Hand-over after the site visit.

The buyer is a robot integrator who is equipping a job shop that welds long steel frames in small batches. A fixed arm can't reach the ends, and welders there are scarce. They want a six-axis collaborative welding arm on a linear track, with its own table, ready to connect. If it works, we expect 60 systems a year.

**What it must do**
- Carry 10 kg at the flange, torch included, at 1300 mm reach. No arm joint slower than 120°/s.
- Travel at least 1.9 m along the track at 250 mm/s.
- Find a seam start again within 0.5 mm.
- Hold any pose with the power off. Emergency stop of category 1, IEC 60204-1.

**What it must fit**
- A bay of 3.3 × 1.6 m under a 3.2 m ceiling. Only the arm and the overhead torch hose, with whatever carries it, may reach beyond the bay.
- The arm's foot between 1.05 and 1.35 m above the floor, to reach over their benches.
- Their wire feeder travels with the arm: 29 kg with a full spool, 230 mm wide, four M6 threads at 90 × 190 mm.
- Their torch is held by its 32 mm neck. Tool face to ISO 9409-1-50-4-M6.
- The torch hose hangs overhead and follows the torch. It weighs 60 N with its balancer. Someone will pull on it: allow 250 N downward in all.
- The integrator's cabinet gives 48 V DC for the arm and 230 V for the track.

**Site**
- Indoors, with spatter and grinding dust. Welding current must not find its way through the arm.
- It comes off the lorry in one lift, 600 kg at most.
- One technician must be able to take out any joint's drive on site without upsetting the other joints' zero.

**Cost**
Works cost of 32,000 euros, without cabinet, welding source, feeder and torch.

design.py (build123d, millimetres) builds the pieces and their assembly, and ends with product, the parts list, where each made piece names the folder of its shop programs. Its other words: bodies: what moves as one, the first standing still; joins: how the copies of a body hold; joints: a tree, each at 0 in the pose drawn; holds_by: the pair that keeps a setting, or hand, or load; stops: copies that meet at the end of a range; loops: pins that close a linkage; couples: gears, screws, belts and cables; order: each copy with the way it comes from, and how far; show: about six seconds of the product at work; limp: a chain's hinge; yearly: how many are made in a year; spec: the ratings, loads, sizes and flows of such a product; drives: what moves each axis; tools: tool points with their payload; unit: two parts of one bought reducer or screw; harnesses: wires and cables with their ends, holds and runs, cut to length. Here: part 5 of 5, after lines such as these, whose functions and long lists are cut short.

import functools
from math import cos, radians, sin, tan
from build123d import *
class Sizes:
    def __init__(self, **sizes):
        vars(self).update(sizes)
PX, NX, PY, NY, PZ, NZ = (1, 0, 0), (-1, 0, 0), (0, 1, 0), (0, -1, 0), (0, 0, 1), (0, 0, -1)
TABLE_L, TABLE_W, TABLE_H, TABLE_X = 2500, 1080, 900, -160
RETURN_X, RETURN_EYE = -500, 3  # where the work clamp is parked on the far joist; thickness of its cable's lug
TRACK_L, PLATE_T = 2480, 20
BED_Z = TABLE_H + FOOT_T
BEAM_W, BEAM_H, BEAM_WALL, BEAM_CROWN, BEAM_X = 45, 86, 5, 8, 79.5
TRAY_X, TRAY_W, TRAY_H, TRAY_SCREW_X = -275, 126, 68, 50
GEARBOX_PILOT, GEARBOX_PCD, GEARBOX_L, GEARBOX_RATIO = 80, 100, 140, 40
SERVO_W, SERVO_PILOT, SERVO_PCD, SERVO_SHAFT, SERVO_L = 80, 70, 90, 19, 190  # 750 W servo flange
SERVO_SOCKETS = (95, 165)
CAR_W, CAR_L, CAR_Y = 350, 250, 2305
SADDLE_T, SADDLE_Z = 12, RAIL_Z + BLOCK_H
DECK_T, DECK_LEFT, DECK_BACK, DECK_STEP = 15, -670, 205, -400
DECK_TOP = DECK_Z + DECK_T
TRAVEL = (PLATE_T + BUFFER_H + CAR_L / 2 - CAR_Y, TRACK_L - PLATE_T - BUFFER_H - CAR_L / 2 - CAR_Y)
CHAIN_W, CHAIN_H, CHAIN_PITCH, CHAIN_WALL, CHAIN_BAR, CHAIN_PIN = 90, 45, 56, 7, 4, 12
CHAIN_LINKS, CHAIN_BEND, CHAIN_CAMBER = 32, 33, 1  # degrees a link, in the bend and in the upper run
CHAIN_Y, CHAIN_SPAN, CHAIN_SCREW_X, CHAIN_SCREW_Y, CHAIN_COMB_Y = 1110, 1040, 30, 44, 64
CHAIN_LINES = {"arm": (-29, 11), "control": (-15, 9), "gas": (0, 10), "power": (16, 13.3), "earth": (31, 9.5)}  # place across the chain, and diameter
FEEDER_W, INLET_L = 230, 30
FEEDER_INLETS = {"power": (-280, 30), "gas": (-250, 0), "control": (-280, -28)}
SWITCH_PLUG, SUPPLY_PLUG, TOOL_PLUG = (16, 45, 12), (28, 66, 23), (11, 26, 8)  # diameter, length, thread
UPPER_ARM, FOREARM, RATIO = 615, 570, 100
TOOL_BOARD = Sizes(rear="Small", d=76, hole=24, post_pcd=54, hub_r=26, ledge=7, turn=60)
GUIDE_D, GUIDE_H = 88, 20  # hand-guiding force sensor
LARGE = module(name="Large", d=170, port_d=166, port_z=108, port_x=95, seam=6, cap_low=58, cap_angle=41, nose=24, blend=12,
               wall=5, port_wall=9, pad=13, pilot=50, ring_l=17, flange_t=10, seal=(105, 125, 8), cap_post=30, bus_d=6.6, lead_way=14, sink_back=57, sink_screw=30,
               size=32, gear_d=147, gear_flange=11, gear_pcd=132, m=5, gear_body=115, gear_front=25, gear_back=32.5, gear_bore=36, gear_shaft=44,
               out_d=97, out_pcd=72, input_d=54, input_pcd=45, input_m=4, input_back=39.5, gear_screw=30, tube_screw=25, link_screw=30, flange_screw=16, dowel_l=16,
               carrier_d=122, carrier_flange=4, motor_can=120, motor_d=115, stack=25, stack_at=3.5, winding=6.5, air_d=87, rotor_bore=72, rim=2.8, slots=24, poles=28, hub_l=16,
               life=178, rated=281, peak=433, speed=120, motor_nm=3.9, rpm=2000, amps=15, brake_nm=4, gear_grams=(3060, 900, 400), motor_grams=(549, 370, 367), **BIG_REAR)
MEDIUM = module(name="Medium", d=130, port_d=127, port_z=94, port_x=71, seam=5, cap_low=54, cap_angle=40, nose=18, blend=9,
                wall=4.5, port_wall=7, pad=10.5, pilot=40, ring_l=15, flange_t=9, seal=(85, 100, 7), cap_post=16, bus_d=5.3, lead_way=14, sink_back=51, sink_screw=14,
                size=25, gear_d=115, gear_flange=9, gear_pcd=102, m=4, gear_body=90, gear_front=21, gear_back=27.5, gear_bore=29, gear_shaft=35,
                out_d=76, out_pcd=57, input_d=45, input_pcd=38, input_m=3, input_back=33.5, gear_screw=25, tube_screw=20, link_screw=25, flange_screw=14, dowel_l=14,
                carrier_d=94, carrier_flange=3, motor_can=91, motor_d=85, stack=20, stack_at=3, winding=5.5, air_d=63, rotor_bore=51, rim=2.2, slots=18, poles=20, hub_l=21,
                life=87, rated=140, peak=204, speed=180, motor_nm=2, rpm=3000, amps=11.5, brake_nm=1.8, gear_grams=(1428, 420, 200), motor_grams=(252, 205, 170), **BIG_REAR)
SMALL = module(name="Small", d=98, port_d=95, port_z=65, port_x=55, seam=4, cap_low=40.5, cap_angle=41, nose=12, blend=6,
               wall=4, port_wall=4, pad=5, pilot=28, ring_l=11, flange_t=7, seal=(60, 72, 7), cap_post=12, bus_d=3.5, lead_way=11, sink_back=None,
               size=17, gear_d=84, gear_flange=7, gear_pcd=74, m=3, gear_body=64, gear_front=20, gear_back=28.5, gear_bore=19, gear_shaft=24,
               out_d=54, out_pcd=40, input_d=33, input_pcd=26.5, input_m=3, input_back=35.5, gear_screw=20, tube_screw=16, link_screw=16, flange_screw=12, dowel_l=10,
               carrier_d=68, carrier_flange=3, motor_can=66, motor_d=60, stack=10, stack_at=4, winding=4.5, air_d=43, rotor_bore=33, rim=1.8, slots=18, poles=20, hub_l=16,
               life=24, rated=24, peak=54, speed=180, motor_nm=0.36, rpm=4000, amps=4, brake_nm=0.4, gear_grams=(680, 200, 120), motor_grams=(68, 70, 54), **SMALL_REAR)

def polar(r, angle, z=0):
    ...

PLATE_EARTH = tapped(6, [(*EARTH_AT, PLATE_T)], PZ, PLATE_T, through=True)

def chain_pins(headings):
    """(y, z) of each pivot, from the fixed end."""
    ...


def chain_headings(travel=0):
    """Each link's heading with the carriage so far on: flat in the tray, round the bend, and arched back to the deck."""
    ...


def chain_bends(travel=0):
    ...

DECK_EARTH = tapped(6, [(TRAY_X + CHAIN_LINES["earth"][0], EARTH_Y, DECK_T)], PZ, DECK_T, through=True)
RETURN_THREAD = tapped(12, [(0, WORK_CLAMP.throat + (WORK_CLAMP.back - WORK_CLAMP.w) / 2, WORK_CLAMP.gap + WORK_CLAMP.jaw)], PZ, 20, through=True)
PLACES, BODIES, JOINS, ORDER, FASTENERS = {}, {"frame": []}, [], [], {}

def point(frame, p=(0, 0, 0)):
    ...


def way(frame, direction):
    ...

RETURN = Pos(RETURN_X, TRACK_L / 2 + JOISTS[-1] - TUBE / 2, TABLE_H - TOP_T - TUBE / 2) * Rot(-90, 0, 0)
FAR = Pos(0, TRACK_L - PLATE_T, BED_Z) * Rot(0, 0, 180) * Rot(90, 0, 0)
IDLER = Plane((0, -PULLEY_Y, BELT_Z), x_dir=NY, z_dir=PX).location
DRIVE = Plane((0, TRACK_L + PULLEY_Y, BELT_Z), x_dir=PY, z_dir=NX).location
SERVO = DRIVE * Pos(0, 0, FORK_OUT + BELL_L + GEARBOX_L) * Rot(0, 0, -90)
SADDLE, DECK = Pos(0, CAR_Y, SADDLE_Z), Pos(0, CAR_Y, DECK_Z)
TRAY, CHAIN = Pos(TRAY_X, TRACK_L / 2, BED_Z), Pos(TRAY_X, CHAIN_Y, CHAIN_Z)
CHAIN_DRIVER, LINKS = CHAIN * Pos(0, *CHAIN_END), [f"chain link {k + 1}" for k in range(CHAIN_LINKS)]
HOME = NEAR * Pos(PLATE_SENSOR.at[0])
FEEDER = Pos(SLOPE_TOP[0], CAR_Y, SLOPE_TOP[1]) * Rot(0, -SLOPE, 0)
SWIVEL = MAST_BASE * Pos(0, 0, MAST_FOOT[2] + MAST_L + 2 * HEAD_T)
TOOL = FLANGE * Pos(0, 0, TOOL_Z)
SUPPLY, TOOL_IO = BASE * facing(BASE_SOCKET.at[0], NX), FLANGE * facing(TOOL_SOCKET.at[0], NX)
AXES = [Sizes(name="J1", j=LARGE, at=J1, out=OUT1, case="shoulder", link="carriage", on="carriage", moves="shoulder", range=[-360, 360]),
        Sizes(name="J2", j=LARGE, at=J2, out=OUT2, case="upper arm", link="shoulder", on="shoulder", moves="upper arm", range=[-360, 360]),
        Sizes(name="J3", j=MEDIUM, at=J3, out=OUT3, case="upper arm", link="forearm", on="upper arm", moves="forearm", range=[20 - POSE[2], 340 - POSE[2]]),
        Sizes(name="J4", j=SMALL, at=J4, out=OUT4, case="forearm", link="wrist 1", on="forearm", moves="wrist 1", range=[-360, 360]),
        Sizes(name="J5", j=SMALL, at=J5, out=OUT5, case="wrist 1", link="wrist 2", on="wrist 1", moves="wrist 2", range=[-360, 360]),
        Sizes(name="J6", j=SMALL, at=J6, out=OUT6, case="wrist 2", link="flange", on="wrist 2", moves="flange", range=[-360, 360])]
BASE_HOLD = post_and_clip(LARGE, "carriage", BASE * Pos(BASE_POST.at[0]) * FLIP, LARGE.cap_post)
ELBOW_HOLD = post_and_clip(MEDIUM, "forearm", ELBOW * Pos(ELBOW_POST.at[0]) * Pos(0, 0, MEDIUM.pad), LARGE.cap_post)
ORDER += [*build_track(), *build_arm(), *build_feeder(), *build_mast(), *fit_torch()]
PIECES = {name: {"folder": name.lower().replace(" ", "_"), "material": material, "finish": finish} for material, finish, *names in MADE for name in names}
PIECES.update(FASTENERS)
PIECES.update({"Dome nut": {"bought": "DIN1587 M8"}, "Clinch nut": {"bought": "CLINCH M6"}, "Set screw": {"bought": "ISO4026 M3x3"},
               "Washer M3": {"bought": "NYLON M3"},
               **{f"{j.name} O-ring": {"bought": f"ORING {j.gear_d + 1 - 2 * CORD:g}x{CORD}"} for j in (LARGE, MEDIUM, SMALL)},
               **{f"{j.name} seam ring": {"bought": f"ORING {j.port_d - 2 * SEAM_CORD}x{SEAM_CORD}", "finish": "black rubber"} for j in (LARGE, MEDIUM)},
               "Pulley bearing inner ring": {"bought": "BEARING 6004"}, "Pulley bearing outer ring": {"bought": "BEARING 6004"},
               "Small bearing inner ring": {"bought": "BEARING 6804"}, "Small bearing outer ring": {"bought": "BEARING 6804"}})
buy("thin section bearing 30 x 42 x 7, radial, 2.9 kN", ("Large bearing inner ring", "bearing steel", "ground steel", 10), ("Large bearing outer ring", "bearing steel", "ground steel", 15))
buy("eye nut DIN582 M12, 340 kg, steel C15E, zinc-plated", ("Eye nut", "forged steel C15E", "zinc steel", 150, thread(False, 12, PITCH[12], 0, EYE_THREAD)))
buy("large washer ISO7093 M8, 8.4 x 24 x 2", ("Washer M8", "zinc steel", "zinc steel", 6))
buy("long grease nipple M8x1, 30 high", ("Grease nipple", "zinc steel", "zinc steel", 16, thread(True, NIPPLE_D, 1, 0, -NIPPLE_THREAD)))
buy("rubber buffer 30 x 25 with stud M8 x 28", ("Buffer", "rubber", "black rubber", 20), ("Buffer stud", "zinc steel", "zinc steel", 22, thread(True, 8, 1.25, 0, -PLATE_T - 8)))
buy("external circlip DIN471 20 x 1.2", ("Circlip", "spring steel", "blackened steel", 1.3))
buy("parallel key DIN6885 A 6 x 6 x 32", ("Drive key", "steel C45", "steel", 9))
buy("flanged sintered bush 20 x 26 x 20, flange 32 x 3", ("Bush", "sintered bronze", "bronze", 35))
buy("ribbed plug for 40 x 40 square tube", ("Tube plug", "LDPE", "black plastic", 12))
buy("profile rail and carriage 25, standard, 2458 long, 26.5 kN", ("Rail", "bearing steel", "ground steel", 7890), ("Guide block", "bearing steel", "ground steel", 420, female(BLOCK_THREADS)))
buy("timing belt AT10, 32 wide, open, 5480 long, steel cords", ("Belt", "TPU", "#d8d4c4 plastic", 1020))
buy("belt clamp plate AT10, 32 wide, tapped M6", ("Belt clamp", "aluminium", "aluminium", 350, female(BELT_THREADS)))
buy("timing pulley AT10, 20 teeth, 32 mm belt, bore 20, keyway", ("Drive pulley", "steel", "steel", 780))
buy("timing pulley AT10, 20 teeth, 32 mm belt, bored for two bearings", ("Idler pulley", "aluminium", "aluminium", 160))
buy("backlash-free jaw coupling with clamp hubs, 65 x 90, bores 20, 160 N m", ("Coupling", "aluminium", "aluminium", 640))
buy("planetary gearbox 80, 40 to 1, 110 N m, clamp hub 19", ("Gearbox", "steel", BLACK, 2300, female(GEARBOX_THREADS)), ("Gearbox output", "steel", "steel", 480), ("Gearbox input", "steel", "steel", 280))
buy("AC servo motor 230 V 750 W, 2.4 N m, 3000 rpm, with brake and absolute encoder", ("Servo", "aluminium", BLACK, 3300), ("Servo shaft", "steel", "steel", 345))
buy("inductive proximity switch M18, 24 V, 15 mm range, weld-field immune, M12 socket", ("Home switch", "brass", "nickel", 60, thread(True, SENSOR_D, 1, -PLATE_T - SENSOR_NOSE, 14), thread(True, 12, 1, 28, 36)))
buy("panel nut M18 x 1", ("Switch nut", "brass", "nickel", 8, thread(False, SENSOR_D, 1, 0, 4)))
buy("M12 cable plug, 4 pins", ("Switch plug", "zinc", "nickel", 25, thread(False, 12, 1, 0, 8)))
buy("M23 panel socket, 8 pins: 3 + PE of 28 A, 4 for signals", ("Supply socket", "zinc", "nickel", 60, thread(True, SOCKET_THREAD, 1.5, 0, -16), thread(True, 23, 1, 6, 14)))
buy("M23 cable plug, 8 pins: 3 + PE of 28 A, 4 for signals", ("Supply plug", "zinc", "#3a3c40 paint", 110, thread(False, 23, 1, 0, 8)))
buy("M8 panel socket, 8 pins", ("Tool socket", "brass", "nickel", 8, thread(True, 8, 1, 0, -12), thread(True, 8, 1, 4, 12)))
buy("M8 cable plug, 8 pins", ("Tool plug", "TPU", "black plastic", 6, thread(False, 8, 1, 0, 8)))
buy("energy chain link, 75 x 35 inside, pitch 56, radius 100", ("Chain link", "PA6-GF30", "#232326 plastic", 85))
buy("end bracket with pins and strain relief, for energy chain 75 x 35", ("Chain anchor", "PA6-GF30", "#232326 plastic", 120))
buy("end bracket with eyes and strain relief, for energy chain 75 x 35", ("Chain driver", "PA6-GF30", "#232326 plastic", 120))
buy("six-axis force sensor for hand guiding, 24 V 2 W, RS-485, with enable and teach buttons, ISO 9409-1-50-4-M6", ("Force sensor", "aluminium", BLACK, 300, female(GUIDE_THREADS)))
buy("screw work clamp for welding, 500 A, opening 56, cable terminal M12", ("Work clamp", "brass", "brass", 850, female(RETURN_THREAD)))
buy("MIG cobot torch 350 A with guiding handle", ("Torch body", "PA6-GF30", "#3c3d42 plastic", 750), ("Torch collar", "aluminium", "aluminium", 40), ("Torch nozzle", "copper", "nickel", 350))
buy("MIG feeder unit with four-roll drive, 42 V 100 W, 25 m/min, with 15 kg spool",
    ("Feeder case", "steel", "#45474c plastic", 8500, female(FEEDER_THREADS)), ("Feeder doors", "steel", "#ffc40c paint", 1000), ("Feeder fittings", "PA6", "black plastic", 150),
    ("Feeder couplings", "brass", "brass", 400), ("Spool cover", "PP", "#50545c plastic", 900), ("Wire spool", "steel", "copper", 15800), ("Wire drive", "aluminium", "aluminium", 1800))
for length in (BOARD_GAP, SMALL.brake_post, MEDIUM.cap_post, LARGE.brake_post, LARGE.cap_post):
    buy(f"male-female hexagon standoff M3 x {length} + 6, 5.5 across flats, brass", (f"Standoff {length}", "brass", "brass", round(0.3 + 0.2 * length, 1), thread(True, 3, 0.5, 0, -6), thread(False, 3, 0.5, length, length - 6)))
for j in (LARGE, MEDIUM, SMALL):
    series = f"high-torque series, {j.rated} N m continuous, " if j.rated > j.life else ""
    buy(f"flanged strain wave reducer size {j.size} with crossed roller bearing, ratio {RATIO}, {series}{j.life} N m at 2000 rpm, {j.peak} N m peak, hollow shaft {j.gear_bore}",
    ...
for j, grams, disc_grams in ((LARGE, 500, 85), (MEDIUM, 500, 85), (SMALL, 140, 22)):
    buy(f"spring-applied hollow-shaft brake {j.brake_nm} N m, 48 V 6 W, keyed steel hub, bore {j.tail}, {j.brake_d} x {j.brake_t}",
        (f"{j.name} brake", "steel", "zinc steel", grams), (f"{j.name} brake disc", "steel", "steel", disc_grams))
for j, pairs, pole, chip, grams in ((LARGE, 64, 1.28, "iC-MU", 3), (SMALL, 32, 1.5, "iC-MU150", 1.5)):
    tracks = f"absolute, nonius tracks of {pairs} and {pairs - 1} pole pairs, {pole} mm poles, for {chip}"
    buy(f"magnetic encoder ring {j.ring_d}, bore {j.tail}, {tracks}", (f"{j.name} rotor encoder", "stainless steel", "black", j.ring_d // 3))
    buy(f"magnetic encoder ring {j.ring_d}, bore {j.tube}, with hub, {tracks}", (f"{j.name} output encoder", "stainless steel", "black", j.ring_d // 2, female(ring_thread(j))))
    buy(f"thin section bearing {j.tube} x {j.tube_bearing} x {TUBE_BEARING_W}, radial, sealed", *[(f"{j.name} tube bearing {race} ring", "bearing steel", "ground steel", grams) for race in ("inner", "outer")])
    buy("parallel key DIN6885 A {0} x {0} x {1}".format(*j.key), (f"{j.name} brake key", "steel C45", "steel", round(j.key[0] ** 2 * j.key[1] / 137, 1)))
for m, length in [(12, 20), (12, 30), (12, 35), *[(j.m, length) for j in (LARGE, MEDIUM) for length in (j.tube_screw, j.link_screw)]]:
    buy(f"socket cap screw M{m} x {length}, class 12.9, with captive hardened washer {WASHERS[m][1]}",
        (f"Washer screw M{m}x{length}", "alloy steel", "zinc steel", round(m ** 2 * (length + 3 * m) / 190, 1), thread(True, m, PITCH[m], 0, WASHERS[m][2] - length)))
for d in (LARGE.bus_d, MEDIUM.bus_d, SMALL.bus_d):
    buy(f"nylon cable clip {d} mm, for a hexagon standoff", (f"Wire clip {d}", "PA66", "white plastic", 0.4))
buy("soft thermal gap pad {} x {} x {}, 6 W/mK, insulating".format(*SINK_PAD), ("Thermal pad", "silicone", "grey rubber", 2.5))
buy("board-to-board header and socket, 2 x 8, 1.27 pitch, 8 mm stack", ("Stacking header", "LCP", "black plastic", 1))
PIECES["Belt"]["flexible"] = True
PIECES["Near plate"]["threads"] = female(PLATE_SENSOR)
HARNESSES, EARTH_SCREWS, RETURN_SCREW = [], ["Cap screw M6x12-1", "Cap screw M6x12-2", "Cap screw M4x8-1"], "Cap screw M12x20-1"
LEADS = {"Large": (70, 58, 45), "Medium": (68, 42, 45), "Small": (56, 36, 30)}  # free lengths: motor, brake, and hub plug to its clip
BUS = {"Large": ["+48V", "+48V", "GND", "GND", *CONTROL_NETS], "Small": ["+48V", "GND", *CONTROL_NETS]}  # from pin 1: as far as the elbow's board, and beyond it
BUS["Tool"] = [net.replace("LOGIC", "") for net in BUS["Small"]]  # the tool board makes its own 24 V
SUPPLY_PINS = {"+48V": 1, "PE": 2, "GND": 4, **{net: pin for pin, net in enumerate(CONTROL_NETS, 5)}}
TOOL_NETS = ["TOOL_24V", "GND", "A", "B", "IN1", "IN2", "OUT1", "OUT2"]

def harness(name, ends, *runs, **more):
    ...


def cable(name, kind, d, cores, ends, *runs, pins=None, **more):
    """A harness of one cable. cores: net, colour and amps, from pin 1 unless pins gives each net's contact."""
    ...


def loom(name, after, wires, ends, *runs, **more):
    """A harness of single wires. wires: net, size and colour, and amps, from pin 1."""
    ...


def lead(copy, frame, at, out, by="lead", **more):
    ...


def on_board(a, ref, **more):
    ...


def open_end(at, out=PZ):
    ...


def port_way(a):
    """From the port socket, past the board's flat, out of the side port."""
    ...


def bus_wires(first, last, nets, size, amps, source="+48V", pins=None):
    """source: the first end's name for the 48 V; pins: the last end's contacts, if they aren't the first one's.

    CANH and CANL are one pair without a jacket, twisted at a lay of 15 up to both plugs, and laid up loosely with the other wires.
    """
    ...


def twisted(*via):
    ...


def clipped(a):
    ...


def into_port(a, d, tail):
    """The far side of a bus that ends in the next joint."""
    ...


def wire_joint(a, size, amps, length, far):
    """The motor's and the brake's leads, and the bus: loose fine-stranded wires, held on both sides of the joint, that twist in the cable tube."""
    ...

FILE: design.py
def wire_arm():
    a1, a2, a3, a4, a5, a6 = AXES
    t = TOOL_BOARD
    wire_joint(a1, "AWG18 silicone", 14, 270, Sizes(after="@base", rear="Large", points=[], hold=clipped(BASE_HOLD), tail=[60], end=lead("Supply socket-1", SUPPLY, (0, 0, -16), NZ)))
    wire_joint(a2, "AWG18 silicone", 13, 265, into_port(a1, LARGE.bus_d, 32))
    harness("Upper arm bus", {"foot": on_board(a2, "J2"), "head": on_board(a3, "J2")}, twisted("foot", 620, *port_way(a2), *port_way(a3)[::-1], "head"),
            after=a3.power[0], wires=bus_wires("foot", "head", BUS["Large"], "AWG18 silicone", 9))
    wire_joint(a3, "AWG18 silicone", 3, 245, into_port(a4, MEDIUM.bus_d, 45))
    wire_joint(a4, "AWG22 flex", 2, 232, into_port(a5, SMALL.bus_d, 40))
    wire_joint(a5, "AWG22 flex", 1.3, 232, into_port(a6, SMALL.bus_d, 40))
    wire_joint(a6, "AWG22 flex", 0.3, 210, Sizes(after=t.clip[0], rear="Tool", points=[point(t.at, polar(0.3 * t.post_pcd, 135, 10))], hold=clipped(t), tail=LEADS["Small"][2:], end=on_board(t, "J1")))
    colours = ("brown", "white", "blue", "pink", "green", "yellow", "grey", "red")
    cores = [(net, colour, 0.5 if net in TOOL_NETS[:2] else 0.1) for net, colour in zip(TOOL_NETS, colours)]
    loom("Tool socket", t.clip[0], [(net, f"AWG26 flex {colour}", amps) for net, colour, amps in cores],
         {"socket": lead("Tool socket-1", TOOL_IO, (0, 0, -12), NZ), "board": on_board(t, "J2", fitted_in_place=True)}, ["socket", 60, "board"])
    cable("Force sensor", "3x2x0.14 twisted pair cable", 4.6, cores[:6],
          {"plug": lead("Tool socket-1", TOOL_IO, (0, 0, 4 + TOOL_PLUG[1]), PZ, "M8 8", drawn="Tool plug-1"), "sensor": lead("Force sensor-1", TOOL, (-GUIDE_D / 2, 0, GUIDE_H - 6), NX)},
          ["plug", 100, "sensor"])


def wire_track():
    cable("Home switch", "4x0.34 cable", 5, [("+24V", "brown", 0.02), ("NOT_HOME", "white", 0.01), ("0V", "blue", 0.02), ("HOME", "black", 0.01)],
          {"plug": lead("Home switch-1", HOME, (0, 0, 28 + SWITCH_PLUG[1]), PZ, "M12 4", drawn="Switch plug-1"), "cabinet": open_end((-90, -320, 740))},
          {"via": ["plug", 535, (-28, -185, 1095), "cabinet"], "cover": "conduit 10"})
    power = [("U", "black", 4), ("V", "brown", 4), ("PE", "green-yellow", 0), ("W", "grey", 4), ("BRAKE+", "red", 0.5), ("BRAKE-", "blue", 0.5)]
    encoder = [("+5V", "red", 0.2), ("0V", "black", 0.2), ("DATA+", "green", 0.02), ("DATA-", "yellow", 0.02)]
    for z, name, plug, kind, d, cores in zip(SERVO_SOCKETS, ("Servo power", "Servo encoder"), ("M23 6", "M17 4"), ("6x0.75", "4x0.25"), (9, 6), (power, encoder)):
        socket = lead("Servo-1", SERVO, (SERVO_W / 2 + 10, 18, z), PY, plug)
        cable(name, f"{kind} screened cable", d, cores, {"servo": socket, "cabinet": open_end((socket["at"][0], TRACK_L + 240, TABLE_H))}, ["servo", 205, "cabinet"])
    loads = {line: lead("Feeder couplings-1", FEEDER, (*at, -INLET_L), NZ, "fitting" if line == "gas" else "lead")  # a welding plug and a round plug
             for line, at in FEEDER_INLETS.items()}
    loads["earth"] = lead(EARTH_SCREWS[1], DECK, DECK_EARTH.at[0], NY, "ring M6", row=PZ)
    loads["arm"] = lead("Supply socket-1", SUPPLY, (0, 0, 6 + SUPPLY_PLUG[1]), PZ, "M23 8", drawn="Supply plug-1")  # the cable's screens end on the plug's shell
    lug = lead(EARTH_SCREWS[0], FAR, PLATE_EARTH.at[0], NY, "ring M6", row=PY)
    loom("Track earth", EARTH_SCREWS[0], [("PE", "16 mm2 flex green-yellow", 0)],
         {"lug": lug, "cabinet": open_end((lug["at"][0], TRACK_L + 20, TABLE_H))}, ["lug", 153, "cabinet"])
    lug = lead(RETURN_SCREW, RETURN, RETURN_THREAD.at[0], PY, "ring M12", row=PY)
    loom("Welding return", RETURN_SCREW, [("WORK", "70 mm2 silicone black", 230)],
         {"lug": lug, "source": open_end((RETURN_X, TRACK_L + 183, TABLE_H - 200), NY)}, ["lug", 215, "source"])
    for line, name, kind, free, cores in (
            ("earth", "Carriage earth", "1x16 chain cable", 80, [("PE", "green-yellow", 0)]),
            ("power", "Welding cable", None, 420, [("WELD", "70 mm2 silicone black", 230)]),
            ("gas", "Gas hose", "PU hose 10x7 black", 390, []),
            ("control", "Feeder control", "4x1 screened chain cable", 360, [("+42V", "brown", 2.5), ("0V", "blue", 2.5), ("CANH", "white", 0.05), ("CANL", "black", 0.05)]),
            ("arm", "Arm cable", "7x0.5 hybrid chain cable, CAN as a screened twisted pair", 195,
             [("+48V", "red 2.5 mm2", 14), ("PE", "green-yellow 2.5 mm2", 0), ("GND", "black 2.5 mm2", 14), ("RELEASE", "orange", 0.9), ("LOGIC", "violet", 0.3), ("CANH", "yellow", 0.05), ("CANL", "green", 0.05)])):
        x, d = CHAIN_LINES[line]
        holds = {key: {"by": f"Chain {key}-1", "at": point(end, (x, CHAIN_COMB_Y, 0)), "along": NY} for key, end in (("anchor", CHAIN), ("driver", CHAIN_DRIVER))}
        over_deck = [(DECK_STEP - 30, loads[line]["at"][1], DECK_TOP + 15)] if line in FEEDER_INLETS else []
        lay = functools.partial(cable, name, kind, d, pins=SUPPLY_PINS if line == "arm" else None) if kind else functools.partial(loom, name, "Feeder case-1")
        lay(cores, {"source": open_end((TRAY_X + x, TRACK_L, BED_Z + 16), NY), "load": loads[line]},
            {"via": ["source", TRACK_L - CHAIN_Y - CHAIN_COMB_Y + 1, "anchor"], "in": "Chain tray-1"}, {"via": ["anchor", CHAIN_LINKS * CHAIN_PITCH + 2 * CHAIN_COMB_Y, "driver"], "chain": True},
            ["driver", free, *over_deck, "load"], holds=holds)


wire_arm()
wire_track()

WORK = [(1.6, (-300, -100, -5, -5, 5, -17, 10, -70)),  # swing out
        (0.9, (-300, -128, -36, -34, -50, -17, 60, -90)),  # lower the torch
        (3.6, (-1200, -128, -36, -34, -50, -17, 60, -90)),  # run along the seam
        (1.0, (-1200, -80, 0, 0, 0, 0, 0, -60))]  # lift off


def show():
    names, start = ["track", *[a.name for a in AXES], "boom"], [0] * 8
    for seconds, end in WORK:
        for k in range(1, round(10 * seconds) + 1):
            now = [a + (b - a) * k / (10 * seconds) for a, b in zip(start, end)]
            links = [b - a for a, b in zip(chain_bends(), chain_bends(now[0]))]
            yield {"move": {name: round(v, 4) for name, v in zip(names + LINKS, now + links)}, "seconds": 0.1, "steady": True}
        start = end


product = {
    "name": "Welding cobot on a linear track",
    "yearly": 60,
    "pieces": PIECES,
    "bodies": BODIES,
    "joins": JOINS,

    "joints": [
        {"name": "track", "type": "slide", "on": "frame", "moves": "carriage", "at": [BEAM_X, CAR_Y, SADDLE_Z], "axis": PY, "range": TRAVEL},
        {"name": "drive pulley", "type": "hinge", "on": "frame", "moves": "drive", "at": point(DRIVE), "axis": NX},
        {"name": "idler pulley", "type": "hinge", "on": "frame", "moves": "idler", "at": point(IDLER), "axis": NX},
        {"name": "servo rotor", "type": "hinge", "on": "frame", "moves": "servo rotor", "at": point(SERVO), "axis": NX},
        # Within these ranges, the controller keeps the arm off the track, the mast and itself.
        *[{"name": a.name, "type": "hinge", "on": a.on, "moves": a.moves, "at": point(a.at), "axis": way(a.at, PZ), "range": a.range} for a in AXES],
        *[{"name": f"{a.name} rotor", "type": "hinge", "on": a.case, "moves": f"{a.name} rotor", "at": point(a.at), "axis": way(a.at, PZ)} for a in AXES],
        {"name": "boom", "type": "hinge", "on": "carriage", "moves": "boom", "at": point(SWIVEL), "axis": PZ, "holds_by": "load"},  # it swings freely; the torch hose that tows it is not fitted
        *[{"name": link, "type": "hinge", "on": before, "moves": link, "at": point(CHAIN, (0, *pin)), "axis": NX, "range": [-bent, CHAIN_BEND - bent], "limp": True}
          for before, link, pin, bent in zip(["frame"] + LINKS, LINKS, chain_pins(chain_headings()), chain_bends())],
    ],
    "loops": [{"between": [LINKS[-1], "carriage"], "at": point(CHAIN_DRIVER), "axis": PX}],
    "stops": [{"joint": "track", "at": TRAVEL[0], "between": ["Carriage cheek-1", "Buffer-1"]}, {"joint": "track", "at": TRAVEL[1], "between": ["Carriage cheek-2", "Buffer-3"]}],
    "couples": [
        {"follows": "drive pulley", "drive": "track", "between": ["Drive pulley-1", "Belt clamp-1"], "belt": "Belt-1"},
        {"follows": "idler pulley", "drive": "drive pulley", "between": ["Idler pulley-1", "Drive pulley-1"], "belt": "Belt-1"},
        {"follows": "servo rotor", "drive": "drive pulley", "ratio": GEARBOX_RATIO, "between": ["Gearbox input-1", "Gearbox output-1"], "unit": True},
        *[{"follows": f"{a.name} rotor", "drive": a.name, "ratio": RATIO if a.moves == a.case else -RATIO, "between": [a.gear[2], a.gear[1]], "unit": True} for a in AXES],
    ],
    # The track's servo is limited to 1000 and 2000 N; it could give 2700 N without end, and a start takes 250 N.
    # A joint's rating is its reducer's continuous limit; through 100 to 1 at 75%, the motors give 292, 150 and 27 N m without end.
    # Stretched out level with 10 kg, torch included, the wrist at its worst, J2 holds just under its 281 N m, J3 123 of its 140, and J4 20 of its 24.
    "drives": [{"joint": "track", "by": ["Servo-1", "Servo shaft-1"], "rated": 1000, "peak": 2000, "speed": 250, "brake": True},
               *[{"joint": a.name, "by": a.stator + a.rotor, "rated": a.j.rated, "peak": a.j.peak, "speed": a.j.speed, "brake": True} for a in AXES]],
    "tools": [{"on": "Tool plate-1", "at": point(TOOL), "payload_kg": 10}],
    "harnesses": HARNESSES,
    "order": ORDER,
    "show": list(show()),
    "spec": {"grams": 480000,
             "volts": 48, "mates": [["Tool plate-1", "PCD 50"]],
             "loads": [{"on": "Hanger rail-1", "newtons": 60, "way": NZ}]},  # the torch hose and its balancer
}
